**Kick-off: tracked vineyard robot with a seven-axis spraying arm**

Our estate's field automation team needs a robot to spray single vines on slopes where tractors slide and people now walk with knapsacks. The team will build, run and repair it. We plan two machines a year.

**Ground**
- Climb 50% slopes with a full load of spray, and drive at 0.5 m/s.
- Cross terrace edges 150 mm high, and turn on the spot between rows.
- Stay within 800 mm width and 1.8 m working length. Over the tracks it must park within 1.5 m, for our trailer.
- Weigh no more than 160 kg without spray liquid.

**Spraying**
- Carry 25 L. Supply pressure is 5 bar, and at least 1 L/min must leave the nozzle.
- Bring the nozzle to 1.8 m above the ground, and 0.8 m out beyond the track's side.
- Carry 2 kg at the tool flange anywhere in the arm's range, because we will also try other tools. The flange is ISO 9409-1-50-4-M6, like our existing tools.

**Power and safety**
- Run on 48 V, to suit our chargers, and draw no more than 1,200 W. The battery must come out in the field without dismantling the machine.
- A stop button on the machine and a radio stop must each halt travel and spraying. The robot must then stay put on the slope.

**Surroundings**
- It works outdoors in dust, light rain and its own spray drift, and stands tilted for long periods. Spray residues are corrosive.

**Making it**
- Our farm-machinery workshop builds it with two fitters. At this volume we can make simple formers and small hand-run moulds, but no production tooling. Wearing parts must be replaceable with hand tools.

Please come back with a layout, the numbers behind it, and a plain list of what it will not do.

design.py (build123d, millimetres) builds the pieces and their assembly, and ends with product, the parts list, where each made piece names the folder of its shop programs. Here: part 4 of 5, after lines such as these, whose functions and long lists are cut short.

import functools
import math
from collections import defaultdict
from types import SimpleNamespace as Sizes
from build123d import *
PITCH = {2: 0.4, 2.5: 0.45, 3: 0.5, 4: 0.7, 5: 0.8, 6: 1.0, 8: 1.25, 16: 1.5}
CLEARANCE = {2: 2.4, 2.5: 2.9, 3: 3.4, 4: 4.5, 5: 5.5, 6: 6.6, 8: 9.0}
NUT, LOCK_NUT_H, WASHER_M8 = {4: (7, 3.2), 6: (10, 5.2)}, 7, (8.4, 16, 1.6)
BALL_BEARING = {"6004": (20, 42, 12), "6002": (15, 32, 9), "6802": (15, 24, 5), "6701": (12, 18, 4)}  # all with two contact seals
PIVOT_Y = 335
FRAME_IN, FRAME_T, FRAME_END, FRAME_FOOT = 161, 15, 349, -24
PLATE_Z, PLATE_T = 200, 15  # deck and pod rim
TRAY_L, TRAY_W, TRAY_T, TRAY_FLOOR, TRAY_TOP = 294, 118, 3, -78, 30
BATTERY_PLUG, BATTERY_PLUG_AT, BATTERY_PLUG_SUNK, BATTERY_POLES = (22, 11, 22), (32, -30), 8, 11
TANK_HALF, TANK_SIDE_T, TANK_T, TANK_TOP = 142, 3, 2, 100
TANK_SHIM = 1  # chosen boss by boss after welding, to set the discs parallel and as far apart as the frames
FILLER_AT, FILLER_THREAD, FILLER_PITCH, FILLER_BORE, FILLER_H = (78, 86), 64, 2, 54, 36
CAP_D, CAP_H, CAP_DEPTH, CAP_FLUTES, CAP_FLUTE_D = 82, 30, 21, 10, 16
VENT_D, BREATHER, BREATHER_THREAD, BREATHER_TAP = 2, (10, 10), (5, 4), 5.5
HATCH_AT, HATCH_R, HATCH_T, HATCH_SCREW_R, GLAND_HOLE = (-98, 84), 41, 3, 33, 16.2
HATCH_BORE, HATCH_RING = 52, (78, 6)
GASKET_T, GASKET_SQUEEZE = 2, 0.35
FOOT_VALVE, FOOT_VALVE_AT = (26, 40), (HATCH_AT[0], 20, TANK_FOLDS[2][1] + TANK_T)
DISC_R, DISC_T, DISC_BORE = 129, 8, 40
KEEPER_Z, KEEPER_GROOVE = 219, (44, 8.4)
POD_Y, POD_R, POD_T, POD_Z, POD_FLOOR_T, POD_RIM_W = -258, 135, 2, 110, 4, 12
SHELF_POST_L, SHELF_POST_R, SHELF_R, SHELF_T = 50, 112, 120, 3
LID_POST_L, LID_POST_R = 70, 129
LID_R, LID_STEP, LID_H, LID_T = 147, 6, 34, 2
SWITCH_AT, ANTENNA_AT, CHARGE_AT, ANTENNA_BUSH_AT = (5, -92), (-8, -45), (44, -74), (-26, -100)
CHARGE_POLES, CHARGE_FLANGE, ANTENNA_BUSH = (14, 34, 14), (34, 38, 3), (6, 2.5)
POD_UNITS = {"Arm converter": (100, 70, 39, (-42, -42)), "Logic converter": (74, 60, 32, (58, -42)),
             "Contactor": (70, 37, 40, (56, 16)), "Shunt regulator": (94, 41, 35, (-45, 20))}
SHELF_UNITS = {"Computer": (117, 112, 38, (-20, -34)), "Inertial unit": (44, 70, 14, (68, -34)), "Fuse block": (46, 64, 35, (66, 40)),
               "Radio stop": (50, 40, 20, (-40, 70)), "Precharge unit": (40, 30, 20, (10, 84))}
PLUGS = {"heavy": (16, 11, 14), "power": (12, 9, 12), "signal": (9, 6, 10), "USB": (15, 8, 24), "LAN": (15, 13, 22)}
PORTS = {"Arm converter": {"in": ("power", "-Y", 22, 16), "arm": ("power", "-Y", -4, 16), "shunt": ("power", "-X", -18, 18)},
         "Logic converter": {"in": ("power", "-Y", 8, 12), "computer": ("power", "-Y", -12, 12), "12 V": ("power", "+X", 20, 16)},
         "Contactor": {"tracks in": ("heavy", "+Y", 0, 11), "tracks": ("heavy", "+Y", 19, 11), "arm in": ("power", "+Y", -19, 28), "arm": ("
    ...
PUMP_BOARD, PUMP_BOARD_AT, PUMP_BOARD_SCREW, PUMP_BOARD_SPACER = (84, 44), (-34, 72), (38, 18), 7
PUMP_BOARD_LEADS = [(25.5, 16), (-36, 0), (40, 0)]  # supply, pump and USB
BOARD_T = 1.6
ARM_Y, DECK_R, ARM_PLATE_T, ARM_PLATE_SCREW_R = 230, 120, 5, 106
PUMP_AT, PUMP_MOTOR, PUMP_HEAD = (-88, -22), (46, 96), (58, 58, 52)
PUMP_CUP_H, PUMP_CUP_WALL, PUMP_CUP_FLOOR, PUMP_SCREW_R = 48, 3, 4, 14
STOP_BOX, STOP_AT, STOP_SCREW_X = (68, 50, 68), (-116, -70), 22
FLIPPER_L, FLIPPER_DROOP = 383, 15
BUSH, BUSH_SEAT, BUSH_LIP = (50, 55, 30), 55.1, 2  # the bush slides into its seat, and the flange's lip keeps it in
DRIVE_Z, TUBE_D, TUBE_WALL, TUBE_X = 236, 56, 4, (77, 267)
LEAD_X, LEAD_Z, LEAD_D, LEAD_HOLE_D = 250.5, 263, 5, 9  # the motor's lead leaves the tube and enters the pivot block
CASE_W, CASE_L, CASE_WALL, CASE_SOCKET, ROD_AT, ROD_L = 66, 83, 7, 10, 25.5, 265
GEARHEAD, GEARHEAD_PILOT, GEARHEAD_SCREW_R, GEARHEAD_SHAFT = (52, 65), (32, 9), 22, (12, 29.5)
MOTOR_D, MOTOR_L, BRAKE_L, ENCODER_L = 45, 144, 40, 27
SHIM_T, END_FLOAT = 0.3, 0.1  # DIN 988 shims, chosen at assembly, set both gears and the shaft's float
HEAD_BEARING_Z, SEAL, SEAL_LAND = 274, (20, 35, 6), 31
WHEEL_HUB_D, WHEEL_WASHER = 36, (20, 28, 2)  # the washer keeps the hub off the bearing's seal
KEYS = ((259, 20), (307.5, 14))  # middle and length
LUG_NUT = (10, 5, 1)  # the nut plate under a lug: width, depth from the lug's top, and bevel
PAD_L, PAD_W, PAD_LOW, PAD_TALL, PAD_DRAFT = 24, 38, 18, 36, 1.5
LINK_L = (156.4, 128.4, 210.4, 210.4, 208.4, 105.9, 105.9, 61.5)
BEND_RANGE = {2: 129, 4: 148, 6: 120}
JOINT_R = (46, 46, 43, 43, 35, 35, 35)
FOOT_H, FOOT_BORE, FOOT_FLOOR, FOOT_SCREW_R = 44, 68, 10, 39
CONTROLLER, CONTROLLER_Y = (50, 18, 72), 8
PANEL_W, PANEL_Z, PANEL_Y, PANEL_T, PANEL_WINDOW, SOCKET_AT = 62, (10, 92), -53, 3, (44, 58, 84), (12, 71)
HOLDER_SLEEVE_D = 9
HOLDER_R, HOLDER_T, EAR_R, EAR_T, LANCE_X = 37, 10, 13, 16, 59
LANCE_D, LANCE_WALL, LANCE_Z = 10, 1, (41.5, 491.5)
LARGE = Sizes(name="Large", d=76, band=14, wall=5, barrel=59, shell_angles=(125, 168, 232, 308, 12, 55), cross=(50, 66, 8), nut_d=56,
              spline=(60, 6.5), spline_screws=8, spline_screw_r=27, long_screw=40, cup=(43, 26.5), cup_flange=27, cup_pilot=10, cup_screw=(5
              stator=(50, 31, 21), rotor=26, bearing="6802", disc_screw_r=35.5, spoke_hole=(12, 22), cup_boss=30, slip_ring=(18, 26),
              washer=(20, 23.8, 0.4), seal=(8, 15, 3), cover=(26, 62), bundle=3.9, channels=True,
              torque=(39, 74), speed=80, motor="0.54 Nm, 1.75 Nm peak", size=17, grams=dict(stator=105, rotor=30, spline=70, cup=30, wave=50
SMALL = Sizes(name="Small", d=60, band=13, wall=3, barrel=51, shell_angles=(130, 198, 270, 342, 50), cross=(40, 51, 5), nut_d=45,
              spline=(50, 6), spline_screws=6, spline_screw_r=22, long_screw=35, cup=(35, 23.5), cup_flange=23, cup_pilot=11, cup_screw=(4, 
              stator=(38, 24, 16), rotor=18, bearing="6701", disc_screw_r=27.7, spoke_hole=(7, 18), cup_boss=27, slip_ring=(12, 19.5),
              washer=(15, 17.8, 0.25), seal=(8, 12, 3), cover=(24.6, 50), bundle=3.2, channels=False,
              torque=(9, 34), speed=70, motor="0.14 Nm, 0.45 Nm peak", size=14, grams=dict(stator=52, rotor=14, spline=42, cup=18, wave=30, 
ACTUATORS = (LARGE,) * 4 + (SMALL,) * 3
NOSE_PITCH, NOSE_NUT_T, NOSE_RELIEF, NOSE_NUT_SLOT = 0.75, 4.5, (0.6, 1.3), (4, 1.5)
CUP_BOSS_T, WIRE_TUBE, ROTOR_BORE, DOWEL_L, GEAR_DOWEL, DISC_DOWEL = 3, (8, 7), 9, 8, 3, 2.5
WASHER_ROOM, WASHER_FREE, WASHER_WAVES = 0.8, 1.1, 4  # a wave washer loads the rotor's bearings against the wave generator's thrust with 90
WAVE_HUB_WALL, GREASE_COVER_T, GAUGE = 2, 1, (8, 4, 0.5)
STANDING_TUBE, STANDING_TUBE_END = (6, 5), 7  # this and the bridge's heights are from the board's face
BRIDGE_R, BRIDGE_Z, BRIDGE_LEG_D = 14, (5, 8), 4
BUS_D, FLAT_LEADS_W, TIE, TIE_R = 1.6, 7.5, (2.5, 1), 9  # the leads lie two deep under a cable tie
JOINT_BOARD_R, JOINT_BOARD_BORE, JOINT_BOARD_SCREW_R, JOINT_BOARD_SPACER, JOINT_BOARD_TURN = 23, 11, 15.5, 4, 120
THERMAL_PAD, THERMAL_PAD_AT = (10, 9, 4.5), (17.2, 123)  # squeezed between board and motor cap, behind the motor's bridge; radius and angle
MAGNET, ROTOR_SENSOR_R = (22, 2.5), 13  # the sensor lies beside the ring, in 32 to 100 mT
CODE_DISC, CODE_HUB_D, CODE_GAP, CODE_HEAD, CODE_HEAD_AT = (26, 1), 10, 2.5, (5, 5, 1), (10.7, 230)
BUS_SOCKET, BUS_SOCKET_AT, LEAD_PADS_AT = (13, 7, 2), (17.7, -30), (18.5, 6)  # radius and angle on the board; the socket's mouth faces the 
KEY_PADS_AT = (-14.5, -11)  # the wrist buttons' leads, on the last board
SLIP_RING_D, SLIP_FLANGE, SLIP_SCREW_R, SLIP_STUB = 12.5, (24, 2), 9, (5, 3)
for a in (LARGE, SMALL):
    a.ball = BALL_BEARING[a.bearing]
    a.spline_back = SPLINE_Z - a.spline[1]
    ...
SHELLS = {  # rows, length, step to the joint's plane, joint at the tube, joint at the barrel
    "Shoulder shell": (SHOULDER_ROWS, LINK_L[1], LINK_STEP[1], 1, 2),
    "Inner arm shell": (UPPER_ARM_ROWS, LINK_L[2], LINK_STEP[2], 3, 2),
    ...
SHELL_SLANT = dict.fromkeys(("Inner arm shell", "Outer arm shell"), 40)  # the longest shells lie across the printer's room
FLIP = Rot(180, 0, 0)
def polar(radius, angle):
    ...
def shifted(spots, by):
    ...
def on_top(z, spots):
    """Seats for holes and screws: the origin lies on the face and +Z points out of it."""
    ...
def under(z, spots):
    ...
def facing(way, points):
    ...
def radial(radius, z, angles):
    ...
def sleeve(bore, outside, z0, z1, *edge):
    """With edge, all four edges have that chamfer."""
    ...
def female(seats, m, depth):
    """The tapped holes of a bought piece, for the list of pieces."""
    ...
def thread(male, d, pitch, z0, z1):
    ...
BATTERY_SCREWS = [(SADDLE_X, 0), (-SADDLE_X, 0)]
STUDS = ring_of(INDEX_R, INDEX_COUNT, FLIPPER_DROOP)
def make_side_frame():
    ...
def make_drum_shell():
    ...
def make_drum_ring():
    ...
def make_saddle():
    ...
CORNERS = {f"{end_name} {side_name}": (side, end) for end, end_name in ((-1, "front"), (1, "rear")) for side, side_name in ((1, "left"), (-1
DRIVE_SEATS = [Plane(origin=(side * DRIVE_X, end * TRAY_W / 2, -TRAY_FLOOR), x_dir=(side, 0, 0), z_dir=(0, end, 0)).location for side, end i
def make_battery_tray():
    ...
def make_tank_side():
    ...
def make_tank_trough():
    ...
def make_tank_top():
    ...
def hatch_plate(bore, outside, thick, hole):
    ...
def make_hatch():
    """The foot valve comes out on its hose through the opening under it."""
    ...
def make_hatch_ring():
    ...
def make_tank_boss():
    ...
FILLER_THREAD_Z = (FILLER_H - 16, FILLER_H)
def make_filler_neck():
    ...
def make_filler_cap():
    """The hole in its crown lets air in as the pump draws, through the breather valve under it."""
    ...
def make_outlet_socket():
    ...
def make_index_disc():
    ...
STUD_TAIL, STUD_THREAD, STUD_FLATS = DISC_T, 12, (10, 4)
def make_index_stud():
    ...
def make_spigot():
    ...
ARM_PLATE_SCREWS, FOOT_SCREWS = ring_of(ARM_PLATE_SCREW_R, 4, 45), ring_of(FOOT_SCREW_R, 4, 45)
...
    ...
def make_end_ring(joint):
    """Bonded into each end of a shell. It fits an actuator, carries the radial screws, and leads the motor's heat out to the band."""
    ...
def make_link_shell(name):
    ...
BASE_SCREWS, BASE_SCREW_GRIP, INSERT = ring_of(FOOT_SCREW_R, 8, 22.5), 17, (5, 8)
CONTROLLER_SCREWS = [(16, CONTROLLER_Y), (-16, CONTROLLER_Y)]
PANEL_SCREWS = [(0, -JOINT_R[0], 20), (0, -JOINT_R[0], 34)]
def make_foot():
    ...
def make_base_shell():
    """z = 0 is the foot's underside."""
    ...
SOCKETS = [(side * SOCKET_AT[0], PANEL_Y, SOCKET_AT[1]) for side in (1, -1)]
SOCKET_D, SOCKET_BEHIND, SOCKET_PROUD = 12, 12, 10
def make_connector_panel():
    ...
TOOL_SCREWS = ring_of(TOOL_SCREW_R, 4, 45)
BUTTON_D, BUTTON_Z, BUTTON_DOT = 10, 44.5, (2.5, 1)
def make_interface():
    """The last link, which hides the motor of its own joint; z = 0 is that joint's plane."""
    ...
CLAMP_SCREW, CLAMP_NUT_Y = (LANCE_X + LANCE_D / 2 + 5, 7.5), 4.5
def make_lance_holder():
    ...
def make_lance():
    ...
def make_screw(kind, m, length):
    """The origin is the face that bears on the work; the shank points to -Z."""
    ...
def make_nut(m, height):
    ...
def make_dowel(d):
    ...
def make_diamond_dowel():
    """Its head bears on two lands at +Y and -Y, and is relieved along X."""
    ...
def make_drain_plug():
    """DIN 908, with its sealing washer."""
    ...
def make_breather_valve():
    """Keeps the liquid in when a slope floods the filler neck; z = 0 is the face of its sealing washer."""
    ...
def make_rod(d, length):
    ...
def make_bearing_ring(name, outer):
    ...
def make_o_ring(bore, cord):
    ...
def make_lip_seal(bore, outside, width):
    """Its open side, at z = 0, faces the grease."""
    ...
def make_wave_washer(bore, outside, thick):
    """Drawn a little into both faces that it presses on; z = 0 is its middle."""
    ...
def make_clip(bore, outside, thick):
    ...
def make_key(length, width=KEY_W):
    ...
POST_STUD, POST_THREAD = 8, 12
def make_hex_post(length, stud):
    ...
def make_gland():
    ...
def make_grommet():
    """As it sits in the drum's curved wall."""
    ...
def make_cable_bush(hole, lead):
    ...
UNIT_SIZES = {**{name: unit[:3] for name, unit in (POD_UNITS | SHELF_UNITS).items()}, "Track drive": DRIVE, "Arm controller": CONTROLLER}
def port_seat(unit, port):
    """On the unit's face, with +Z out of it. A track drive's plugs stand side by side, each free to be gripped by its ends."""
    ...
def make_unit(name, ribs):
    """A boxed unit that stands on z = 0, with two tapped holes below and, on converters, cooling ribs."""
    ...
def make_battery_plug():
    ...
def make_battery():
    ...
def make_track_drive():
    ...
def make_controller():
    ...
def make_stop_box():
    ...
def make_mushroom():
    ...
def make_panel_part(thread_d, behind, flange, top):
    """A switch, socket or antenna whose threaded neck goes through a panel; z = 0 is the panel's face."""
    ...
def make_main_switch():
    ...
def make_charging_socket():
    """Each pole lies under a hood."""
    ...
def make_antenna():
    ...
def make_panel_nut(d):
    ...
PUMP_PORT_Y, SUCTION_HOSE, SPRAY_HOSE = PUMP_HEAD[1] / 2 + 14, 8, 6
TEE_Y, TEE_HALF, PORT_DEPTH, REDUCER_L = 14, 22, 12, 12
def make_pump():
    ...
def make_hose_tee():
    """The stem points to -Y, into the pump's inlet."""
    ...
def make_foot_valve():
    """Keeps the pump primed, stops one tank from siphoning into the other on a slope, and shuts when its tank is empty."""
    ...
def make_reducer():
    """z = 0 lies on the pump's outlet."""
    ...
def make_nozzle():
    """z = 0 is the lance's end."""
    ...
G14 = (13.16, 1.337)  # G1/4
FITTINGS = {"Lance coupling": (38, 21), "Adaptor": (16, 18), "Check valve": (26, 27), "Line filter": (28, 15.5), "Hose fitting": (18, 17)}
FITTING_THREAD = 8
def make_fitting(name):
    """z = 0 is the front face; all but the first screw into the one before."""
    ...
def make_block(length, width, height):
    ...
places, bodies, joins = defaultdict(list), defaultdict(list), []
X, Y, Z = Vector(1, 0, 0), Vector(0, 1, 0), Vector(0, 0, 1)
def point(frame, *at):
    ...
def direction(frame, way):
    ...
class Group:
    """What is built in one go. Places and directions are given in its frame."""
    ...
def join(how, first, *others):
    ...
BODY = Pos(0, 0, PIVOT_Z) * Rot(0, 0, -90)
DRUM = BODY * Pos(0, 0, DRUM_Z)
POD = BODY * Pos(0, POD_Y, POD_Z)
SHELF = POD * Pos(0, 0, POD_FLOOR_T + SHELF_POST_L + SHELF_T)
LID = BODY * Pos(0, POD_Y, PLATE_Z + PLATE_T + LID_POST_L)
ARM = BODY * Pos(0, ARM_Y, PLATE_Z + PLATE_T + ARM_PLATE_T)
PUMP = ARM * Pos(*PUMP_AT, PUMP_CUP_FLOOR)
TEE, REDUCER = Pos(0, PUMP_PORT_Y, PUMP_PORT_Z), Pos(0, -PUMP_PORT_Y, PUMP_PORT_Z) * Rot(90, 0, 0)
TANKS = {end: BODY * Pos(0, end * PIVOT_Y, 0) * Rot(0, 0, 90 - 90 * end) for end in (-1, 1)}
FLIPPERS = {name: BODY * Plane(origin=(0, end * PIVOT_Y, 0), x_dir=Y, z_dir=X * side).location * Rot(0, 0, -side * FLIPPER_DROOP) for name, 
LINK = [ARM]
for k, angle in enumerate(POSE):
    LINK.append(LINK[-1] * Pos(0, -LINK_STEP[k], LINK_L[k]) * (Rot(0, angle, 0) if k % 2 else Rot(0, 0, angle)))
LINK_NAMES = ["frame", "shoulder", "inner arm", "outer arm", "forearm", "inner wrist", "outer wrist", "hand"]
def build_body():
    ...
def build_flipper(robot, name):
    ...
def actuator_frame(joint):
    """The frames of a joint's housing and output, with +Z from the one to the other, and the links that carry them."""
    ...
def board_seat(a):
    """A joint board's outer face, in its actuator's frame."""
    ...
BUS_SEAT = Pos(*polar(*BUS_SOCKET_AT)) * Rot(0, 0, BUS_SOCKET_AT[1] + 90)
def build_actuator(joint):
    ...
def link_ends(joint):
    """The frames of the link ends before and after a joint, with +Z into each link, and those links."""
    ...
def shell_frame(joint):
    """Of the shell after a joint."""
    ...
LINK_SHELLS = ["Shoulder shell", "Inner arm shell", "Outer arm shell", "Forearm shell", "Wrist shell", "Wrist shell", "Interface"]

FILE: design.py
def build_arm(robot):
    base = Group("arm base", ARM)
    base.put("Foot")
    base.put("Arm controller", Pos(0, CONTROLLER_Y, FOOT_FLOOR), Z, 50)
    base.screws("Countersunk", 4, 16, under(0, CONTROLLER_SCREWS))
    shell = Group("base shell", ARM)
    tube = shell.put("Base shell")
    join("glue", tube, shell.put(f"End ring {2 * JOINT_R[0]}", ARM.inverse() * link_ends(1)[0][0], Z, 20))
    join("press", tube, *shell.put_all("Insert M4", under(FOOT_H, BASE_SCREWS), 10))  # knurled and melted in
    base.take(shell, Z, 50)
    base.screws("Cap", 4, 25, under(FOOT_H - BASE_SCREW_GRIP, BASE_SCREWS), travel=55)
    panel = Group("panel", ARM)
    panel.put("Connector panel")
    for piece, seat in zip(("Power socket", "Ethernet socket"), facing((0, -1, 0), SOCKETS)):
        panel.put(piece, seat, -Y, 15)
        panel.put("Panel nut", seat * Pos(0, 0, -PANEL_T - 3), Y, 20)
    base.take(panel, -Y, 25)
    base.screws("Countersunk", 4, 16, facing((0, -1, 0), [(x, PANEL_Y, z) for x, _, z in PANEL_SCREWS]))
    base.put("Arm plate", Pos(0, 0, -ARM_PLATE_T), -Z, 10)
    base.screws("Cap", 6, 16, under(-ARM_PLATE_T, FOOT_SCREWS))
    base.put("Pump cup", Pos(*PUMP_AT), Z, 60)
    pump = base.put("Pump", Pos(*PUMP_AT, PUMP_CUP_FLOOR), Z, 160)
    join("press", pump, base.put("Hose tee", Pos(*PUMP_AT, PUMP_CUP_FLOOR) * TEE, Y, 15), base.put("Hose reducer", Pos(*PUMP_AT, PUMP_CUP_FLOOR) * REDUCER, -Y, 15))
    base.screws("Countersunk", 4, 16, under(-ARM_PLATE_T, shifted(PUMP_SCREWS, PUMP_AT)))
    robot.take(base, Z, 80)
    robot.screws("Cap", 6, 20, on_top(PLATE_Z + PLATE_T + ARM_PLATE_T, shifted(ARM_PLATE_SCREWS, (0, ARM_Y))))
    for joint, piece in enumerate(LINK_SHELLS, 1):
        (inner, inner_link), (outer, outer_link) = link_ends(joint)
        before, after = Group(piece, inner, inner_link), Group(piece, outer, outer_link)
        before.steps = after.steps = robot.steps
        before.take(build_actuator(joint), -Z, 70)
        length = 10 if JOINT_R[joint - 1] == JOINT_R[0] else 8  # the two widest joints have thicker rings
        before.screws("Countersunk", 3, length, shell_screws(joint))
        bonded = Group(f"{outer_link} link", Location(), outer_link)
        link = bonded.put(piece, shell_frame(joint) * Rot(0, -SHELL_SLANT.get(piece, 0), 0))
        if piece in SHELLS:
            for end, seat in ((joint, outer), (joint + 1, link_ends(joint + 1)[0][0])):
                join("glue", link, bonded.put(f"End ring {2 * JOINT_R[end - 1]}", seat, direction(seat, -Z), 20))
        after.take(bonded, Z, 60)
        after.screws("Countersunk", 3, length, shell_screws(joint))
        before.put(f"Cover band {2 * JOINT_R[joint - 1]}", FLIP, in_place="opened")
    hand = Group("hand", LINK[7], "hand")
    hand.steps = robot.steps
    join("press", link, *hand.put_all("Wrist button", radial(JOINT_R[6] - 0.6, BUTTON_Z, (90, 270)), 10))
    holder = hand.put("Lance holder", Pos(0, 0, LINK_L[7]), Z, 15)
    hand.put_all("Holder sleeve", on_top(LINK_L[7], TOOL_SCREWS), 12)
    hand.screws("Button", 6, 20, on_top(LINK_L[7] + HOLDER_T, TOOL_SCREWS))
    lance = hand.put("Lance", Pos(LANCE_X, 0, LANCE_Z[0]), Z, 45)
    hand.put("Nut M4", Pos(CLAMP_SCREW[0], -CLAMP_NUT_Y, LINK_L[7] + EAR_T / 2) * Rot(90, 0, 0) * Rot(0, 0, 30), -Y, 15)
    hand.screws("Cap", 4, 16, facing(Y, [(CLAMP_SCREW[0], CLAMP_SCREW[1], LINK_L[7] + EAR_T / 2)]), travel=30)
    join("clamp", holder, lance)
    join("press", lance, hand.put("Nozzle", Pos(LANCE_X, 0, LANCE_Z[1]), Z, 20))
    z = LINK_L[7]
    for piece, (length, _) in FITTINGS.items():
        fitting = hand.put(piece, Pos(LANCE_X, 0, z), -Z, 22 if z == LINK_L[7] else 10)
        if z == LINK_L[7]:
            join("press", lance, fitting)
        z -= length


robot = build_body()
for corner in CORNERS:
    build_flipper(robot, corner)
build_arm(robot)


# ---------------------------------------------------------------- the pieces: how each is modelled, and what it is made of or bought as
ALU, SHEET_ALU, STAINLESS = "aluminium 6061-T6", "aluminium 5052-H32", "stainless steel 304"
RED, GOLD, WHITE, CYAN = "#8f1d24 paint", "#b08a35 anodised aluminium", "#f0f0ee paint", "#1e9cc8 plastic"
pieces, models = {}, {}


def made(name, material, finish, model, *sizes, **words):
    pieces[name], models[name] = {"folder": name.lower().replace(" ", "_"), "material": material, "finish": finish, **words}, functools.partial(model, *sizes)


def bought(name, sold_as, model, *sizes, **words):
    pieces[name], models[name] = {"bought": sold_as, **words}, functools.partial(model, *sizes)


made("Side frame", ALU, RED, make_side_frame)
made("Drum shell", SHEET_ALU, "aluminium", make_drum_shell)
made("Drum ring", SHEET_ALU, "aluminium", make_drum_ring)
made("Saddle", SHEET_ALU, "aluminium", make_saddle)
made("Battery tray", SHEET_ALU, "aluminium", make_battery_tray)
made("Tank side", STAINLESS, "stainless steel", make_tank_side)
made("Tank trough", STAINLESS, "stainless steel", make_tank_trough)
made("Tank top", STAINLESS, "stainless steel", make_tank_top)
made("Tank boss", STAINLESS, "stainless steel", make_tank_boss)
made("Filler neck", STAINLESS, "stainless steel", make_filler_neck, threads=thread(True, FILLER_THREAD, FILLER_PITCH, *FILLER_THREAD_Z))
made("Filler cap", "stainless steel 303", "polished stainless steel", make_filler_cap, threads=thread(False, FILLER_THREAD, FILLER_PITCH, 0, CAP_DEPTH - 6))
made("Outlet socket", STAINLESS, "stainless steel", make_outlet_socket)
made("Hatch", STAINLESS, "stainless steel", make_hatch)
made("Hatch ring", STAINLESS, "stainless steel", make_hatch_ring)
made("Index disc", STAINLESS, "stainless steel", make_index_disc, threads=female(on_top(DISC_T, STUDS), 6, DISC_T))
made("Index stud", "stainless steel 303", "stainless steel", make_index_stud, threads=thread(True, 6, 1, -STUD_TAIL, -1.6))
made("Spigot", "stainless steel 303", "stainless steel", make_spigot)
made("Deck", ALU, RED, make_deck)
made("Arm plate", SHEET_ALU, "#202022 paint", make_arm_plate)
made("Pod rim", ALU, RED, make_pod_rim)
made("Pod wall", SHEET_ALU, RED, make_pod_wall)
made("Pod floor", SHEET_ALU, RED, make_pod_floor)
made("Shelf", SHEET_ALU, "aluminium", make_shelf)
made("Pod lid", SHEET_ALU, RED, make_pod_lid)
made("Stop bracket", SHEET_ALU, "aluminium", make_stop_bracket)
made("Pump cup", "PETG", CYAN, make_pump_cup)
made("Pump board", "FR4", "green", make_pump_board)
made("Flipper flange", ALU, GOLD, make_flipper_flange)
made("Left pivot block", ALU, GOLD, make_pivot_block, 1)
made("Right pivot block", ALU, GOLD, make_pivot_block, -1)
made("Lead guide", "ASA", "#2c2f36 plastic", make_lead_guide)
made("Motor tube", ALU, "aluminium", make_motor_tube)
made("Gear case", ALU, GOLD, make_gear_case)
made("Bevel housing", ALU, "#c4283a anodised aluminium", make_bevel_housing)
made("Bevel cap", ALU, "#c4283a anodised aluminium", make_bevel_cap)
made("Output shaft", "alloy steel 42CrMo4", "steel", make_output_shaft)
made("Sprocket", "steel C45", "zinc steel", make_sprocket)
made("End washer", "stainless steel 303", "stainless steel", make_end_washer)
made("Carrier", ALU, "aluminium", make_carrier)
made("Idler axle", "stainless steel 303", "stainless steel", make_idler_axle)
made("Axle washer", "stainless steel 303", "stainless steel", make_axle_washer)
made("Idler hub", ALU, "aluminium", make_idler_hub)
made("Idler", ALU, "#2a2a2c anodised aluminium", make_idler)
made("Idler clamp ring", SHEET_ALU, "aluminium", make_clamp_ring)
made("Chain rail", "wear steel 450 HB", "dark grey steel", make_chain_rail)
made("Side rail", "acetal (POM)", "black plastic", make_side_rail)
made("Rail spacer", ALU, "aluminium", make_rail_spacer)
made("Cover post", ALU, "aluminium", make_cover_post)
made("Flipper cover", "ASA", "#2c2f36 plastic", make_flipper_cover)
made("Block plate", "steel C45", "dark grey steel", make_block_plate)
made("Low block", "rubber NR", "#3a3b3c rubber", make_pad, PAD_LOW)
made("Tall block", "rubber NR", "#3a3b3c rubber", make_pad, PAD_TALL)
made("Foot", ALU, "#1b2290 anodised aluminium", make_foot)
made("Base shell", "ASA", WHITE, make_base_shell)
made("Connector panel", "ASA", "#1b2290 plastic", make_connector_panel)
for shell in SHELLS:
    made(shell, "ASA", WHITE, make_link_shell, shell)
for joint in (1, 3, 5):
    made(f"Cover band {2 * JOINT_R[joint - 1]}", "ASA", "#f0f0ee plastic", make_cover_band, joint, flexible=True)
    made(f"End ring {2 * JOINT_R[joint - 1]}", ALU, "aluminium", make_end_ring, joint)
made("Interface", ALU, WHITE, make_interface)
made("Lance holder", "PETG", CYAN, make_lance_holder)
made("Lance", STAINLESS, "stainless steel", make_lance)
made("Joint board", "FR4", "green", make_joint_board)
made("Lead bridge", "resin", "dark grey plastic", make_lead_bridge)

STEEL, MAGNETS, BLACK = dict(material="steel", finish="steel"), dict(material="magnet", finish="dark grey paint"), dict(material="plastic", finish="black plastic")
for a in (LARGE, SMALL):
    made(f"{a.name} joint housing", ALU, "aluminium", make_joint_housing, a, threads=thread(True, a.cross[0], NOSE_PITCH, *nose_thread(a)))
    made(f"{a.name} nose nut", "stainless steel 303", "steel", make_nose_nut, a, threads=thread(False, a.cross[0], NOSE_PITCH, 0, NOSE_NUT_T))
    for part, model, material in (("output ring", make_output_ring, "aluminium 7075-T6"), ("motor case", make_motor_case, ALU), ("motor cap", make_motor_cap, ALU),
                                  ("wire tube", make_wire_tube, STAINLESS), ("standing tube", make_standing_tube, STAINLESS),
                                  ("torque disc", make_torque_disc, "aluminium 7075-T6"), ("rotor shaft", make_rotor_shaft, "alloy steel 42CrMo4")):
        made(f"{a.name} {part}", material, "steel" if "steel" in material else "aluminium", model, a)
    made(f"{a.name} grease cover", "rubber NBR", "black rubber", make_grease_cover, a)
    bought(f"{a.name} gear seal", "springless lip seal {} x {} x {}".format(*a.seal), make_lip_seal, *a.seal, material="rubber NBR", finish="black rubber")
    bought(f"{a.name} wave washer", "wave washer {} x {} x {}, {} waves, free height {}".format(*a.washer, WASHER_WAVES, WASHER_FREE), make_wave_washer, *a.washer, flexible=True, material="spring steel", finish="blackened steel")
    motor, gear = f"frameless brushless motor {a.stator[0]} mm, 24 V, {a.motor}, with a thermistor", f"strain wave gear set, size {a.size}, 100:1"
    cross = "sealed crossed roller bearing {} x {} x {}".format(*a.cross)
    bought(f"{a.name} stator", motor, sleeve, a.stator[1], a.stator[0], a.stator_back + 0.1, a.stator_top, material="copper", finish="copper", grams=a.grams["stator"])
    bought(f"{a.name} rotor", motor, sleeve, a.rotor, a.stator[1] - 0.6, *rotor_span(a), grams=a.grams["rotor"], **MAGNETS)
    bought(f"{a.name} circular spline", gear, make_circular_spline, a, grams=a.grams["spline"], **STEEL)
    bought(f"{a.name} flexspline", gear, make_flexspline, a, grams=a.grams["cup"], **STEEL)
    bought(f"{a.name} wave generator", gear, make_wave_generator, a, grams=a.grams["wave"], **STEEL)
    bought(f"{a.name} cross bearing inner", cross, make_cross_ring, a, False, grams=a.grams["cross"], **STEEL)
    bought(f"{a.name} cross bearing outer", cross, make_cross_ring, a, True, grams=a.grams["cross"], **STEEL)
    bought(f"{a.name} gap O-ring", f"ORING {gap_ring_bore(a)}x{GAP_RING_CORD}", make_o_ring, gap_ring_bore(a), GAP_RING_CORD)
    bought(f"{a.name} rotor magnet", f"encoder magnet ring {a.ball[0]} x {MAGNET[0]} x {MAGNET[1]}, two poles", sleeve, a.ball[0] + 0.04, MAGNET[0], 0, MAGNET[1], **MAGNETS)
    capsule = "capsule slip ring {} x {}, {} gold ways of 2 A".format(SLIP_RING_D, *a.slip_ring[::-1])
    bought(f"{a.name} slip ring brushes", capsule, make_slip_ring_case, a, grams=a.grams["slip"] - 3, **BLACK)
    bought(f"{a.name} slip ring rotor", capsule, make_slip_ring_rotor, a, material="brass", finish="brass", grams=3)
OUTPUT_ENCODER = "reflective optical absolute encoder, 26 mm disc, 20 bit, SPI"
bought("Output encoder head", OUTPUT_ENCODER, make_block, *CODE_HEAD, grams=0.2, **BLACK)
bought("Output code disc", OUTPUT_ENCODER, make_code_disc, material="plastic", finish="chrome", grams=1.5)
bought("Bus socket", "latching wire-to-board socket with its plug, 4 ways at 2 mm, 6.5 A", make_bus_socket, material="plastic", finish="white plastic", grams=0.4)
bought(f"Dowel {GEAR_DOWEL}", f"diamond dowel pin {GEAR_DOWEL} m6 x {DOWEL_L}, head {DIAMOND_D}, hardened and ground", make_diamond_dowel, **STEEL)
bought(f"Dowel {DISC_DOWEL}", f"ISO2338 {DISC_DOWEL}x{DOWEL_L}", make_dowel, DISC_DOWEL)
bought("Torque gauge", "strain gauge full bridge, 350 ohm", make_block, *GAUGE, material="plastic", finish="#c88a2a plastic")
bought("Lead tie", "cable tie 2.5 x 100", make_lead_tie, flexible=True, material="nylon", finish="white plastic")
bought("Joint board spacer", "nylon spacer 2.2 x 4 x 4", sleeve, 2.2, 4, 0, JOINT_BOARD_SPACER, **BLACK)
bought("Thermal pad", "self-adhesive thermal gap pad {} x {} x {}, 6 W/mK".format(*THERMAL_PAD), make_block, *THERMAL_PAD, material="silicone", finish="grey rubber")
bought("Holder sleeve", "aluminium spacer 6.6 x 9 x 10", sleeve, CLEARANCE[6], HOLDER_SLEEVE_D, 0, HOLDER_T, material="aluminium", finish="aluminium")
bought("Pump board spacer", "nylon spacer 3.2 x 6 x 7", sleeve, 3.2, 6, 0, PUMP_BOARD_SPACER, **BLACK)
bought("Arm controller", "arm controller module 24 V with Ethernet", make_controller, grams=120, threads=female(under(0, shifted(CONTROLLER_SCREWS, (0, -CONTROLLER_Y))), 4, 9), **BLACK)
for socket, kind in (("Power socket", "T-coded, 24 V 12 A"), ("Ethernet socket", "X-coded")):
    bought(socket, f"M12 panel socket, {kind}", make_panel_part, SOCKET_D, SOCKET_BEHIND, 16, SOCKET_PROUD, grams=15, threads=thread(True, SOCKET_D, 1, 0, -SOCKET_BEHIND), **STEEL)
bought("Wrist button", "press-in push button 10 mm with a ribbed body", make_rod, BUTTON_D + 0.15, 7, material="plastic", finish="light grey plastic", grams=2)
bought("Panel nut", "panel nut M12 x 1", make_panel_nut, SOCKET_D, threads=thread(False, SOCKET_D, 1, 0, 3), **STEEL)
bought("Switch nut", "panel nut M22 x 1.5", make_panel_nut, SWITCH_HOLE, threads=thread(False, SWITCH_HOLE, 1.5, 0, 3), **BLACK)
bought("Main switch", "battery isolator switch 60 V 100 A", make_main_switch, grams=90, threads=thread(True, SWITCH_HOLE, 1.5, 0, -12), **BLACK)
bought("Charging socket", "hooded charging socket, two poles, 60 V 15 A", make_charging_socket, material="plastic", finish="#c0281e plastic", grams=25, threads=thread(True, SWITCH_HOLE, 1.5, 0, -ANTENNA_BEHIND))
bought("Antenna", "GNSS patch antenna, through-hole mount", make_antenna, grams=45, threads=thread(True, ANTENNA_HOLE, 1, 0, -ANTENNA_BEHIND), **BLACK)
bought("Stop box", "emergency stop station, latching, 2 NC", make_stop_box, material="plastic", finish="#e0b820 plastic", grams=130, threads=female(under(0, STOP_SCREWS), 4, 8))
bought("Stop button", "emergency stop station, latching, 2 NC", make_mushroom, material="plastic", finish="#c0281e plastic", grams=30)
PACK = "lithium-ion battery 48 V 20 Ah in a case, with protection board, thermistor, 40 A fuse and a two-pole XT90 plug"
bought("Battery", PACK, make_battery, grams=5800, threads=female(under(0, BATTERY_SCREWS), 5, 10), **BLACK)
bought("Battery plug", PACK, make_battery_plug, material="nylon", finish="#e0b820 plastic", grams=8)
bought("Track drive", "servo drive 70 V, 10 A, 25 A peak, CAN, brake output, safe torque off", make_track_drive, material="aluminium", finish="dark grey paint", grams=330)
for unit, sold_as, grams, ribs in (("Arm converter", "DC-DC converter 48 V to 24 V 240 W", 550, 8), ("Logic converter", "DC-DC converter 48 V to 12 V 120 W", 280, 7),
                                   ("Contactor", "DC contactor, two poles, 48 V 40 A, with a mirror contact, 12 V coil with diode", 200, 0),
                                   ("Shunt regulator", "shunt regulator 27 V, 300 W for a second, 10 W lasting", 60, 0), ("Fuse block", "fuse block 58 V with two bars: 30 A, 10 A, 7.5 A, 5 A, 5 A; 4 A, 2 A", 200, 0),
                                   ("Precharge unit", "automatic precharge unit 48 V, two ways of 4.7 ohm, with a 12 V coil output", 40, 0),
                                   ("Computer", "mini PC 12 V 40 W with Ethernet, USB and CAN", 520, 0), ("Inertial unit", "autopilot with inertial unit and GNSS receiver, USB 5 V", 50, 0),
                                   ("Radio stop", "radio stop receiver 12 V with a two-channel safety relay and feedback input", 60, 0)):
    bought(unit, sold_as, make_unit, unit, ribs, grams=grams, threads=female(under(0, unit_screws(*UNIT_SIZES[unit][:2])), 4, 9), **(dict(material="aluminium", finish="aluminium") if ribs else BLACK))
for post, length, stud in (("Shelf post", SHELF_POST_L, False), ("Lid post", LID_POST_L, True)):
    bought(post, f"hexagon spacer M5 x {length}, " + ("male and female" if stud else "female"), make_hex_post, length, stud, material="stainless steel", finish="stainless steel",
           threads=thread(stud, 5, PITCH[5], 0, -POST_STUD if stud else POST_THREAD) + thread(False, 5, PITCH[5], length, length - POST_THREAD))
bought("Pump", "diaphragm pump 12 V 30 W, 2.5 L/min, with a bypass valve at 5 bar", make_pump, material="plastic", finish="#8a8794 plastic", grams=520, threads=female(under(0, PUMP_SCREWS), 4, 9))
bought("Grommet", "cable grommet for a 36 hole in 2 sheet", make_grommet, material="rubber EPDM", finish="black rubber")
bought("Cable bush", "ribbed push-in grommet for a 9 hole and a 5 cable", make_cable_bush, LEAD_HOLE_D, LEAD_D, material="rubber EPDM", finish="black rubber")
bought("Antenna bush", "ribbed push-in grommet for a 6 hole and a 2.5 cable", make_cable_bush, *ANTENNA_BUSH, material="rubber EPDM", finish="black rubber")
bought("Hose tee", "push-in tee with stem, 8 mm", make_hose_tee, **BLACK)
bought("Hose reducer", "push-in reducer with stem, 8 mm to 6 mm", make_reducer, **BLACK)
bought("Foot valve", "foot valve with strainer and float shut-off, push-in 8 mm", make_foot_valve, material="stainless steel", finish="stainless steel", grams=60)
bought("Breather valve", "breather valve M5 with a sealing washer and EPDM discs, opens inward at 20 mbar and outward at 50 mbar", make_breather_valve, material="stainless steel", finish="stainless steel",
       threads=thread(True, BREATHER_THREAD[0], PITCH[BREATHER_THREAD[0]], 0, -BREATHER_THREAD[1]))
bought("Cap gasket", "flat gasket 55 x 64 x 2", sleeve, FILLER_BORE + 1, FILLER_THREAD - 0.2, 0, GASKET_T, material="rubber EPDM", finish="black rubber")
bought("Hatch gasket", "flange gasket 52 x 82 x 2 with six holes", hatch_plate, HATCH_BORE, 2 * HATCH_R, GASKET_T, CLEARANCE[4], material="rubber EPDM", finish="black rubber")
bought("Drain plug", "screw plug DIN 908 M16 x 1.5 with a sealing washer", make_drain_plug, material="stainless steel", finish="stainless steel", threads=thread(True, 16, PITCH[16], 0, -9))
bought("Gland nut", "lock nut M16 x 1.5", make_panel_nut, 16, threads=thread(False, 16, PITCH[16], 0, 3), **BLACK)
bought("Tank shim", "shim washer 8.4 x 24, from a set of 0.2 to 2", sleeve, WASHER_M8[0], 24, 0, TANK_SHIM, material="stainless steel", finish="stainless steel")
bought("Hose gland", "cable gland M16 x 1.5 for 8 mm", make_gland, material="plastic", finish="light grey plastic", threads=thread(True, 16, PITCH[16], 0, -8))
bought("Nozzle", "angled hollow-cone spray nozzle, push-in 10 mm", make_nozzle, grams=18, **BLACK)

for fitting, sold_as, finish in (("Lance coupling", "push-in coupling 10 mm to G1/4", "black plastic"), ("Adaptor", "adaptor G1/4", "#d6cf6a plastic"), ("Check valve", "anti-drip check valve G1/4", "#a82020 plastic"),
                                 ("Line filter", "in-line filter G1/4", "stainless steel"), ("Hose fitting", "push-in fitting G1/4 to 6 mm", "white plastic")):
    length = FITTINGS[fitting][0]
    bought(fitting, sold_as, make_fitting, fitting, material="plastic", finish=finish,
           threads=thread(True, *G14, 0, FITTING_THREAD) * (fitting != "Lance coupling") + thread(False, *G14, -length, FITTING_THREAD + 2 - length) * (fitting != "Hose fitting"))

GEARMOTOR = "brushless motor 48 V 250 W, 45 mm, with planetary gearhead 26:1, spring-applied brake and encoder"
bought("Gearhead", GEARMOTOR, make_gearhead, grams=540, threads=female(on_top(0, GEARHEAD_SCREWS), 5, 10), **STEEL)
bought("Gearhead shaft", GEARMOTOR, make_gearhead_shaft, grams=80, **STEEL)
bought("Track motor", GEARMOTOR, make_rod, MOTOR_D, MOTOR_L, material="steel", finish="black paint", grams=1150)
bought("Track brake", GEARMOTOR, make_rod, MOTOR_D - 1, BRAKE_L, grams=140, **STEEL)
bought("Track encoder", GEARMOTOR, make_rod, MOTOR_D - 3, ENCODER_L, grams=50, **BLACK)
bought("Bevel pinion", "hardened bevel gear, module 1.5, 18 teeth, with keyway and set screw hole", make_bevel_pinion, threads=female(PINION_SCREW, 4, (PINION_HUB_D - GEARHEAD_SHAFT[0]) / 2), **STEEL)
bought("Bevel wheel", "hardened bevel gear, module 1.5, 36 teeth, hub 36, with keyway", make_bevel_wheel, **STEEL)
bought("Wheel washer", "support washer DIN 988 S {} x {} x {}".format(*WHEEL_WASHER), sleeve, WHEEL_WASHER[0] + 0.1, WHEEL_WASHER[1] - 0.1, 0, WHEEL_WASHER[2], **STEEL)
for shim, bore, outside in (("Pinion shim", 12, 18), ("Wheel shim", 20, 28), ("Cap shim", 22, 32)):
    bought(shim, f"shim DIN 988 {bore} x {outside} x {SHIM_T}", sleeve, bore + 0.1, outside - 0.1, 0, SHIM_T, **STEEL)
bought("Chain", "roller chain 08B-1, 102 links with a connecting link, K1 lugs with M4 nut plates on each outer link", make_chain, material="steel", finish="blackened steel", grams=1450, threads=female(LUG_SEATS, 4, LUG_NUT[1]))
bought("Pivot bush", "plain bearing 50 x 55 x 30", sleeve, BUSH[0] + 0.06, BUSH[1] + 0.05, 0, BUSH[2], 0.5, material="bronze", finish="bronze")
bought("Shaft seal", "radial shaft seal 20 x 35 x 6", make_lip_seal, *SEAL, material="rubber NBR", finish="black rubber")
bought("Cap O-ring", "ORING {}x{}".format(*CAP_RING), make_o_ring, *CAP_RING)
bought("Hub clip", "circlip DIN 472 42 x 1.75", make_clip, 37, *HUB_CLIP, flexible=True, material="spring steel", finish="blackened steel")
bought("Pinion key", "parallel key DIN 6885 A 4 x 4 x 12", make_key, *PINION_KEY, **STEEL)
bought("Wheel key", "parallel key DIN 6885 A 6 x 6 x 20", make_key, KEYS[0][1], **STEEL)
bought("Sprocket key", "parallel key DIN 6885 A 6 x 6 x 14", make_key, KEYS[1][1], **STEEL)
bought("Tie rod", f"ROD M6x{ROD_L}", make_rod, 6, ROD_L)
bought("Insert M4", "INSERT M4x8", sleeve, 4, INSERT[0], -INSERT[1], 0)
for m, (_, height) in NUT.items():
    bought(f"Nut M{m}", f"ISO4032 M{m}", make_nut, m, height)
bought("Washer M8", "ISO7089 M8", sleeve, *WASHER_M8[:2], 0, WASHER_M8[2])
bought("Lock nut M6", "ISO7040 M6", make_nut, 6, LOCK_NUT_H)
for size in BALL_BEARING:
    for ring in ("inner", "outer"):
        bought(f"Bearing {size} {ring}", f"BEARING {size}" if size != "6701" else "sealed ball bearing 6701, 12 x 18 x 4", make_bearing_ring, size, ring == "outer", **({} if size != "6701" else STEEL))
for name in places:
    if " screw M" in name:
        kind, size = name.split(" screw M")
        standard = {"Cap": "ISO4762", "Button": "ISO7380", "Countersunk": "ISO10642", "Set": "ISO4026"}[kind]
        bought(name, f"{standard} M{size}", make_screw, kind, *map(float, size.split("x")))
pieces["Button screw M6x12"]["finish"] = "blackened steel"  # in the covers


def copies(name):
    piece = models[name]()
    return [place * piece for place in places[name]]


# ---------------------------------------------------------------- cables and hoses
# 48 V, 40 A: battery (protection board, thermistor, fuse) - main switch - fuse block, on two 6 mm2 leads. The robot could draw 30 A, and software caps it at 1,200 W, or 25 A. The fuses lie under the lid, whose leads let it be laid aside.
#   The charging socket has a 10 A fuse on the same bar.
# 48 V switched, 30 A fuse: one pole of the contactor - four track drives (6 A each from the battery, 25 A peak into the motor), on a twisted 2 x 4 mm2 looped from drive to drive.
#   Each motor's lead, and the cable of its brake and encoder, run unbroken through the hollow pivot, and are plugged in last, at the drum's open ends. Their bows beside the tanks give the slack for the chain's take-up.
# 48 V precharge, 5 A fuse: precharge unit - 4.7 ohm to the load side of each of the contactor's poles, on 2.5 mm2. It charges only while the stop relay is on,
#   and feeds the coil once both sides are within 3 V of the supply, so the contactor closes on 30 A at most.
# 24 V, 10 A: 7.5 A fuse - the contactor's other pole - arm converter - power socket - arm controller - bus through the seven joints. The shunt regulator takes the arm's braking energy at 27 V.
#   The controller holds the bus to 6.5 A, which its plugs bear. Each pole takes six of a large slip ring's ways and three of a small one's; CAN takes two, and the torque gauge four.
#   Each joint board drives its motor (8 A peak, cut back by the winding's thermistor), and reads the rotor's magnet, the output's code disc and the torque gauge. The last board's bridge ends the CAN bus.
# 12 V, 10 A: 5 A fuse - logic converter - computer (3.5 A), and the fuse block's second bar.
#   4 A fuse: the safety relay's contacts - pump board - pump (2.5 A), on 2 x 0.75 mm2. A diode keeps the board's USB supply off that rail.
#   2 A fuse: radio stop - precharge unit - contactor coil.
#   The stop button's two contacts open the radio stop's two channels. Either stop drops the contactor and the pump, and takes the drives' torque off by a pair of its own; the contactor's mirror contact, on the feedback input, bars a restart if it has welded.
#   The tracks' brakes then close. The arm has none: each joint board shorts its motor, and it sinks at about 10 degrees a second. The computer stays on.
# 5 V by USB: inertial unit with its antenna, and the pump board's controller. CAN reaches the track drives, Ethernet the arm.
# Each cable but the battery's and the two precharge taps carries both leads, and ends in the keyed plug or the terminal of its unit; the harness's ties are not drawn
cables = []
RED_LEAD, BLACK_LEAD, GREY_LEAD, MOTOR_LEAD, BLUE_HOSE = "#a02a22 rubber", "black rubber", "#9aa0ae rubber", "#7a4a78 rubber", "#2a6cc8 plastic"
LEAST_BEND = 3.2  # in diameters


def cable(d, finish, *runs, bend=LEAST_BEND):
    """Straights between corners, bent at so many diameters where there is room; each run is (body, frame, corners)."""
    knots = [(body, Vector(point(frame, *at))) for body, frame, spots in runs for at in spots]
    legs = [b - a for (_, a), (_, b) in zip(knots, knots[1:])]
    ways = [leg.normalized() for leg in legs]
    halves = [0, *(math.radians(before.get_angle(after)) / 2 for before, after in zip(ways, ways[1:])), 0]
    widest = [leg.length / max(math.tan(one) + math.tan(other), 0.01) for leg, one, other in zip(legs, halves, halves[1:])]
    through = [(*knots[0], ways[0])]
    for (body, at), before, after, half, *room in zip(knots[1:], ways, ways[1:], halves[1:], widest, widest[1:]):
        radius = max(LEAST_BEND * d, min(bend * d, *room))
        back, middle = radius * math.tan(half), at + (after - before) * (radius / 2 * math.tan(half / 2) / math.cos(half))
        through += [(body, at - before * back, before), (body, middle, (before + after).normalized()), (body, at + after * back, after)]
    through.append((*knots[-1], ways[-1]))
    kept = through[:1] + [p for p, q in zip(through[1:], through[2:]) if min((p[1] - other[1]).length for other in (q, through[0])) > d / 12] + through[-1:]
    cables.append({"d": d, "finish": finish, "through": [[body, [round(v, 4) for v in at], [round(v, 4) for v in way]] for body, at, way in kept]})


def lead(d, finish, start, end, spots, frame=POD, body="frame", **words):
    """From seat to seat: it leaves each along +Z, far enough for a square bend."""
    stub = [(0, 0, 0), (0, 0, (LEAST_BEND + 0.1) * d)]
    cable(d, finish, (body, start, stub), (body, frame, spots), (body, end, stub[::-1]), **words)


UNIT_FRAMES = {**{name: POD * Pos(*unit[3], POD_FLOOR_T) for name, unit in POD_UNITS.items()}, **{name: SHELF * Pos(*unit[3]) for name, unit in SHELF_UNITS.items()},
               **{corner: DRUM * Pos(0, 0, TRAY_FLOOR) * seat for corner, seat in zip(CORNERS, DRIVE_SEATS)}, "Arm controller": places["Arm controller"][0]}


def plug(unit, port, beside=0):
    """The seat of a cable on the back of its plug. A track drive goes by its corner's name."""
    kind = "Track drive" if unit in CORNERS else unit
    return UNIT_FRAMES[unit] * port_seat(kind, port) * Pos(beside, 0, PLUGS[PORTS[kind][port][0]][2])


SWITCH_IN, SWITCH_OUT = (LID * Pos(SWITCH_AT[0] + x, SWITCH_AT[1], LID_T - SWITCH_BEHIND) * FLIP for x in (6, -6))
ARM_POWER, ARM_LAN = (ARM * seat * Pos(0, 0, SOCKET_PROUD) for seat in facing(-Y, SOCKETS))
PUMP_SUPPLY, PUMP_OUTPUT, PUMP_USB = (places["Pump board"][0] * seat for seat in on_top(BOARD_T, PUMP_BOARD_LEADS))
STOP_LEAD = places["Stop box"][0] * Pos(STOP_BOX[0] / 2, 0, 19) * Rot(0, 90, 0)
PUMP_LEAD = PUMP * Pos(0, -PUMP_MOTOR[0] / 2, 70) * Rot(90, 0, 0)
CHARGE_LEAD = LID * Pos(*CHARGE_AT, LID_T - ANTENNA_BEHIND) * FLIP
BATTERY_PLUS, BATTERY_MINUS = (places["Battery plug"][0] * Pos(side * BATTERY_POLES / 2, 0, BATTERY_PLUG[2]) for side in (-1, 1))

# In and from the pod
lead(7, BLACK_LEAD, plug("Fuse block", "tracks"), plug("Contactor", "tracks in"), [(67, 97, 128)])
lead(7, BLACK_LEAD, plug("Contactor", "tracks", -2), plug("front left", "in"), [(40, 95, 53), (11, 119, 113), (-7, 223, 165), (-4, 255, 160), (16, 245, 117), (120, 200, 105), (184, 190, 108)])
lead(5, RED_LEAD, BATTERY_PLUS, SWITCH_IN, [(186, 270, 50), (186, 215, 185), (140, 190, 185), (82, 135, 124), (62, 100, 128), (2, -92, 97)])
lead(5, RED_LEAD, SWITCH_OUT, plug("Fuse block", "plus"), [(-80, 16, 120)])
lead(5, BLACK_LEAD, BATTERY_MINUS, plug("Fuse block", "minus"), [(186, 290, 50), (186, 232, 186), (136, 204, 186), (70, 142, 124), (48, 104, 128), (53, 75, 131)])
lead(6, BLACK_LEAD, plug("Arm converter", "arm"), ARM_POWER, [(-35, -107, 97), (-14, 100, 124), (-20, 165, 124), (-50, 225, 160), (-62, 245, 232), (-55, 315, 232), (-32, 325, 160), (12, 375, 178)], bend=4)
lead(5, GREY_LEAD, plug("Computer", "LAN"), ARM_LAN, [(-21, 79, 138), (2, 129, 131), (7, 168, 143), (5, 229, 156), (1, 279, 164), (-6, 336, 175)], bend=6)
lead(4, BLACK_LEAD, plug("Fuse block", "arm"), plug("Contactor", "arm in"), [(67, 82, 117), (71, 84, 51)])
lead(4, BLACK_LEAD, plug("Contactor", "arm", -3), plug("Arm converter", "in"), [(123, -5, 40), (13, -101, 41)])
lead(4, BLACK_LEAD, plug("Arm converter", "shunt"), plug("Shunt regulator", "in"), [(-121, 0, 22)])
lead(4, BLACK_LEAD, plug("Fuse block", "logic"), plug("Logic converter", "in"), [(59, 18, 117), (58, -96, 62)])
lead(4, BLACK_LEAD, plug("Logic converter", "computer"), plug("Computer", "in"), [(46, -95, 99), (-47, 47, 99)])
lead(4, BLACK_LEAD, plug("Logic converter", "12 V"), plug("Fuse block", "12 V"), [(126, -5, 55)])
lead(4, BLACK_LEAD, plug("Fuse block", "pump"), plug("Radio stop", "pump in"), [(113, 36, 128), (-3, 44, 141)])
lead(3, BLACK_LEAD, plug("Fuse block", "stop"), plug("Radio stop", "in"), [(109, 54, 141), (-11, 61, 150)])
lead(4, RED_LEAD, CHARGE_LEAD, plug("Fuse block", "charge"), [(32, 2, 148), (81, 24, 134), (76, -25, 107)])
lead(4, RED_LEAD, plug("Fuse block", "precharge"), plug("Precharge unit", "supply"), [(10, 58, 143)])
lead(3.5, RED_LEAD, plug("Precharge unit", "loads", -3), plug("Contactor", "tracks", 5), [(59, 92, 124), (21, 124, 52)])
lead(3.5, RED_LEAD, plug("Precharge unit", "loads", 3), plug("Contactor", "arm", 3), [(61, 99, 102), (82, 86, 35), (119, 47, 19)])
lead(3, GREY_LEAD, plug("Contactor", "mirror"), plug("Radio stop", "feedback"), [(-75, 62, 42), (-80, 72, 105)])
lead(4, BLACK_LEAD, plug("Radio stop", "button"), STOP_LEAD, [(-43, 111, 120)])
lead(3, BLACK_LEAD, plug("Radio stop", "coil"), plug("Precharge unit", "in"), [])
lead(3, BLACK_LEAD, plug("Precharge unit", "coil"), plug("Contactor", "coil"), [(36, 86, 97), (50, 83, 52)])
lead(4, BLACK_LEAD, plug("Radio stop", "pump"), PUMP_SUPPLY, [(-40, 97, 103), (-28, 128, 55)])
lead(4, BLACK_LEAD, PUMP_OUTPUT, PUMP_LEAD, [(-69, 90, 75), (-50, 110, 118), (-50, 165, 118), (-70, 240, 152), (-84, 310, 152), (-88, 400, 184)], bend=6)
lead(3, GREY_LEAD, plug("Computer", "pump"), PUMP_USB, [(48, 82, 77), (51, 90, 60)])
lead(3, GREY_LEAD, plug("Computer", "inertial"), plug("Inertial unit", "USB"), [(59, 55, 117)])
cable(ANTENNA_BUSH[1], BLACK_LEAD, ("frame", LID, [(ANTENNA_AT[0] - 20.4, ANTENNA_AT[1], 6), (-44, ANTENNA_AT[1], 6), (-58, -76, 18), (*ANTENNA_BUSH_AT, 22), (*ANTENNA_BUSH_AT, -20), (-30, -20, -16), (88, 26, -18)]),
      ("frame", plug("Inertial unit", "antenna"), [(0, 0, 9), (0, 0, 0)]))
lead(4, GREY_LEAD, plug("Computer", "CAN"), plug("front left", "CAN in"), [(-28, 92, 117), (-10, 247, 159), (0, 257, 124), (130, 225, 115), (172, 206, 71)])
lead(3, RED_LEAD, plug("Radio stop", "torque off"), plug("front left", "torque off", -2), [(-24, 177, 139), (-16, 260, 156), (0, 271, 134), (130, 235, 120), (191, 217, 94)])
# Supply, CAN and torque off, from drive to drive round the battery's right end, so that it slides out to the left
lead(7, BLACK_LEAD, plug("front left", "on"), plug("front right", "in"), [(184, -66, -72), (-184, -66, -72)], DRUM)
lead(7, BLACK_LEAD, plug("front right", "on"), plug("rear right", "in"), [], DRUM)
lead(7, BLACK_LEAD, plug("rear right", "on"), plug("rear left", "in"), [(-184, 66, -72), (184, 66, -72)], DRUM)
lead(4, GREY_LEAD, plug("front left", "CAN on"), plug("front right", "CAN in"), [(170, -96, -25), (-170, -96, -25)], DRUM)
lead(4, GREY_LEAD, plug("front right", "CAN on"), plug("rear right", "CAN in"), [], DRUM)
lead(4, GREY_LEAD, plug("rear right", "CAN on"), plug("rear left", "CAN in"), [(-170, 96, -25), (170, 96, -25)], DRUM)
lead(3, RED_LEAD, plug("front left", "torque off", 2), plug("front right", "torque off", 2), [(167, -90, -19), (-167, -90, -19)], DRUM)
lead(3, RED_LEAD, plug("front right", "torque off", -2), plug("rear right", "torque off", -2), [], DRUM)
lead(3, RED_LEAD, plug("rear right", "torque off", 2), plug("rear left", "torque off", 2), [(-167, 90, -19), (167, 90, -19)], DRUM)

# From each drive through the hollow pivot to its motor
GAP_X, ENCODER_X = (TANK_HALF + FRAME_IN - DISC_T) / 2, FLIPPER_L - GEARHEAD_FACE - GEARHEAD[1] - MOTOR_L - BRAKE_L - ENCODER_L
LEAD_ASIDE = 10  # from the pivot's axis
SERVICE_LOOPS = {"rear left": [(20, 230, 165), (-30, 330, 145), (-48, 425, 180), (-10, 440, 246), (70, 440, 258), (140, 438, 215), (GAP_X, 425, 140)],
                 "rear right": [(-20, 250, 125), (30, 310, 118), (20, 380, 125), (-75, 385, 125), (-80, 290, 150)]}
TO_GROMMET = {"encoder": [(100, 4, 33), (-11, -3, 33), (-11, -3, 72)], "motor": [(100, 11, 34), (1, 5, 33), (1, 3, 67)]}  # in the drive's frame
for corner, (side, end) in CORNERS.items():
    flipper, hand, gap, pivot = (f"{corner} flipper", FLIPPERS[corner]), side * end, side * GAP_X, end * PIVOT_Y
    in_drum = {port: [("frame", plug(corner, port), [(0, 0, 0), (0, 0, 24)]), ("frame", UNIT_FRAMES[corner], spots)] for port, spots in TO_GROMMET.items()}
    loop = SERVICE_LOOPS.get(corner, [(gap, end * 188, 122)])
    cable(7, MOTOR_LEAD, *in_drum["encoder"], ("frame", BODY, [*loop, (gap, pivot, 122), (gap, pivot, 0), (side * (FRAME_IN + 10), pivot, 0)]),
          (*flipper, [(0, 0, DRIVE_Z + 14), (ENCODER_X, 0, DRIVE_Z + 14)]), bend=14)
    way = [(gap, end * 188, 140), (gap, pivot - LEAD_ASIDE, 140), (gap, pivot - LEAD_ASIDE, 0), (side * (FRAME_IN + 14), pivot - LEAD_ASIDE, 0)]
    over_collar = [(0, LEAD_ASIDE, KEEPER_Z), (0, LEAD_ASIDE, LEAD_Z), (0, 90, LEAD_Z), (135, 82, LEAD_Z), (LEAD_X, 56, DRIVE_Z), (LEAD_X, MOTOR_D / 2, DRIVE_Z)]
    cable(LEAD_D, MOTOR_LEAD, *in_drum["motor"], ("frame", BODY, way), (*flipper, [(x, hand * y, z) for x, y, z in over_collar]))

# In the arm. The bus is a flat cable of four cores, drawn by its thickness
# In each link it has slack enough for the next actuator to be plugged in before it is pushed home
BUS_RISE = 5.4
BUS_WAYS = [[(-25, -21, 105), (28, -30, 110)],
            [(34, 35, 57), (-15, 39, 36)],
            [(-2, 47, 218), (30, 28, 236)],
            [(22, 5, 76), (14, 24, 45), (4, 35, 34)],
            [(3, 45, 227), (-27, 27, 231)],
            [(-27, 27, 60), (-9, 30, 31), (15, 27, 29)],
            [(10, 45, 99), (1, 27, 22), (-31, 18, 54)]]
for (x, _, z), port in zip(SOCKETS, ("in", "LAN")):
    cable(4, BLACK_LEAD, ("frame", ARM, [(x, PANEL_Y + SOCKET_BEHIND, z)]), ("frame", plug("Arm controller", port), [(0, 0, 0)]))


def bus_seats(joint):
    """Where the bus comes to a joint, and where it leaves it."""
    a, ((frame, _), (out, _)) = ACTUATORS[joint - 1], actuator_frame(joint)
    socket = frame * board_seat(a) * BUS_SEAT * Pos(0, -BUS_SOCKET[1] / 2, BUS_SOCKET[2] / 2) * Rot(90, 0, 0)
    output = out * Pos(0, 0, a.top + a.slip_ring[1] * (joint not in BEND_RANGE))
    return (output, socket) if joint == 7 else (socket, output)


for joint, a in enumerate(ACTUATORS, 1):
    (frame, fixed), (out, moving) = actuator_frame(joint)
    source, link = (bus_seats(joint - 1)[1], shell_frame(joint - 1)) if joint > 1 else (plug("Arm controller", "bus"), ARM)
    lead(BUS_D, BLACK_LEAD, source, bus_seats(joint)[0], BUS_WAYS[joint - 1], link, LINK_NAMES[joint - 1])
    # From the board's pads through the hollow shaft. A bending joint twists these leads
    pads, board = polar(*LEAD_PADS_AT), frame * board_seat(a)
    if joint in BEND_RANGE:
        cable(BUS_D, BLACK_LEAD, (fixed, board, [(*pads, 0), (*pads, BUS_RISE), (0, 0, BUS_RISE), (0, 0, -BOARD_T)]), (moving, frame, [(0, 0, a.top)]))
    else:  # the slip ring's leads lie flat on the bridge, and in a round bundle in the standing tube
        rise, mouth = BRIDGE_Z[1] + BUS_D / 2 + 0.05, polar(-STANDING_TUBE[1] / 4, LEAD_PADS_AT[1])
        cable(BUS_D, BLACK_LEAD, (fixed, board, [(*pads, 0), (*pads, rise), (*mouth, rise), (*mouth, 2)]))
        cable(a.bundle, BLACK_LEAD, (fixed, board, [(0, 0, 2)]), (fixed, frame, [(0, 0, a.top - SLIP_STUB[1])]))
    cable(3, RED_LEAD, (fixed, frame, [(*LEAD_HOLE[0], a.stator_back), (*LEAD_HOLE[0], a.board)]))
    spoke, loop = a.spoke_hole[1], a.top + 3.2
    way = [(2, 0, loop), (2, 0, a.tube_end)] if joint in BEND_RANGE else [(SLIP_RING_D / 2, 0, loop)]
    cable(0.8, GREY_LEAD, (moving, out * Rot(0, 0, 30), [(spoke, 0, a.top + 0.5), (spoke, 0, loop), *way]))
KEYS_SEAT = actuator_frame(7)[0][0] * board_seat(SMALL)
for side in (1, -1):
    pads = shifted([KEY_PADS_AT], (0, 1.5 * side))[0]
    cable(1.2, GREY_LEAD, ("hand", LINK[7], [(0, side * y, BUTTON_Z) for y in (JOINT_R[6] - 7.6, 23)]), ("hand", KEYS_SEAT, [(*pads, 11), (*pads, 0)]))

# Suction hoses from the foot valves to the tee on the pump
TEE_AT = (BODY.inverse() * PUMP * TEE * Pos(0, TEE_Y, 0)).position
SUCTION = {-1: [(-HATCH_AT[0], -PIVOT_Y - HATCH_AT[1], 200), (10, -425, 236), (-95, -390, 236), (-168, -300, 240), (-168, -170, 262), (-166, -150, 345), (-140, -40, 362), (-110, 40, 285), (-150, 170, 300), TEE_AT - X * 62, TEE_AT - X * TEE_HALF, TEE_AT - X * 10],
           1: [(HATCH_AT[0], PIVOT_Y + HATCH_AT[1], 250), (-45, 345, 300), TEE_AT + X * 54, TEE_AT + X * TEE_HALF, TEE_AT + X * 10]}
for end, spots in SUCTION.items():
    rise = [(*FOOT_VALVE_AT[:2], FOOT_VALVE_AT[2] + z) for z in (FOOT_VALVE[1] - 10, FOOT_VALVE[1] + 25)]
    cable(SUCTION_HOSE, BLUE_HOSE, ("frame", TANKS[end], [*rise, (*HATCH_AT, 50)]), ("frame", BODY, spots), bend=10)

# The coiled hose from the pump to the lance: 5 m of 6 x 4, which leaves 3.7 of the pump's 5 bar to the nozzle at 1.15 L/min
COIL_R, COIL_TURNS = 18, 44
COIL_WAY = [(-84, 128, 331), (-45, 120, 328), (8, 118, 324), (76, 148, 349), (88, 230, 389), (84, 300, 436), (93, 321, 491), (101, 318, 591), (108, 303, 727), (150, 290, 842)]
centre = Edge.make_spline([Vector(point(BODY, *at)) for at in COIL_WAY])
coil, across = [], Z

for k in range(4 * COIL_TURNS + 1):
    t = k / 4 / COIL_TURNS
    along, angle = centre % t, math.pi / 2 * k
    across = (across - along * across.dot(along)).normalized()
    out = across * math.cos(angle) + along.cross(across) * math.sin(angle)
    way = along.cross(out) * 2 * math.pi * COIL_R + along * centre.length / COIL_TURNS
    coil.append(["frame" if t < 0.4 else "inner arm" if t < 0.7 else "outer wrist", [round(v, 2) for v in centre @ t + out * COIL_R], [round(v, 3) for v in way.normalized()]])
tail = LINK_L[7] - sum(length for length, _ in FITTINGS.values())
cables.append({"d": SPRAY_HOSE, "finish": BLUE_HOSE, "through": [*(["frame", point(PUMP * REDUCER, 0, 0, z), direction(PUMP, -Y)] for z in (2, REDUCER_L + 2)), *coil,
                                                                 *(["hand", point(LINK[7], LANCE_X, 0, tail + z), direction(LINK[7], Z)] for z in (-12, 10))]})


if __name__ == "__main__":
    assembly = Compound(children=[
        *copies("Side frame"),  # Side frame
        *copies("Drum shell"),  # Drum shell
        *copies("Drum ring"),  # Drum ring
        *copies("Saddle"),  # Saddle
        *copies("Battery tray"),  # Battery tray
        *copies("Tank side"),  # Tank side
        *copies("Tank trough"),  # Tank trough
        *copies("Tank top"),  # Tank top
        *copies("Tank boss"),  # Tank boss
        *copies("Filler neck"),  # Filler neck
        *copies("Filler cap"),  # Filler cap
        *copies("Outlet socket"),  # Outlet socket
        *copies("Hatch"),  # Hatch
        *copies("Hatch ring"),  # Hatch ring
        *copies("Index disc"),  # Index disc
        *copies("Index stud"),  # Index stud
        *copies("Spigot"),  # Spigot
        *copies("Deck"),  # Deck
        *copies("Arm plate"),  # Arm plate
        *copies("Pod rim"),  # Pod rim
        *copies("Pod wall"),  # Pod wall
        *copies("Pod floor"),  # Pod floor
        *copies("Shelf"),  # Shelf
        *copies("Pod lid"),  # Pod lid
        *copies("Stop bracket"),  # Stop bracket
        *copies("Pump cup"),  # Pump cup
        *copies("Pump board"),  # Pump board
        *copies("Flipper flange"),  # Flipper flange
        *copies("Left pivot block"),  # Left pivot block
        *copies("Right pivot block"),  # Right pivot block
        *copies("Lead guide"),  # Lead guide
        *copies("Motor tube"),  # Motor tube
        *copies("Gear case"),  # Gear case
        *copies("Bevel housing"),  # Bevel housing
        *copies("Bevel cap"),  # Bevel cap
        *copies("Output shaft"),  # Output shaft
        *copies("Sprocket"),  # Sprocket
        *copies("End washer"),  # End washer
        *copies("Carrier"),  # Carrier
        *copies("Idler axle"),  # Idler axle
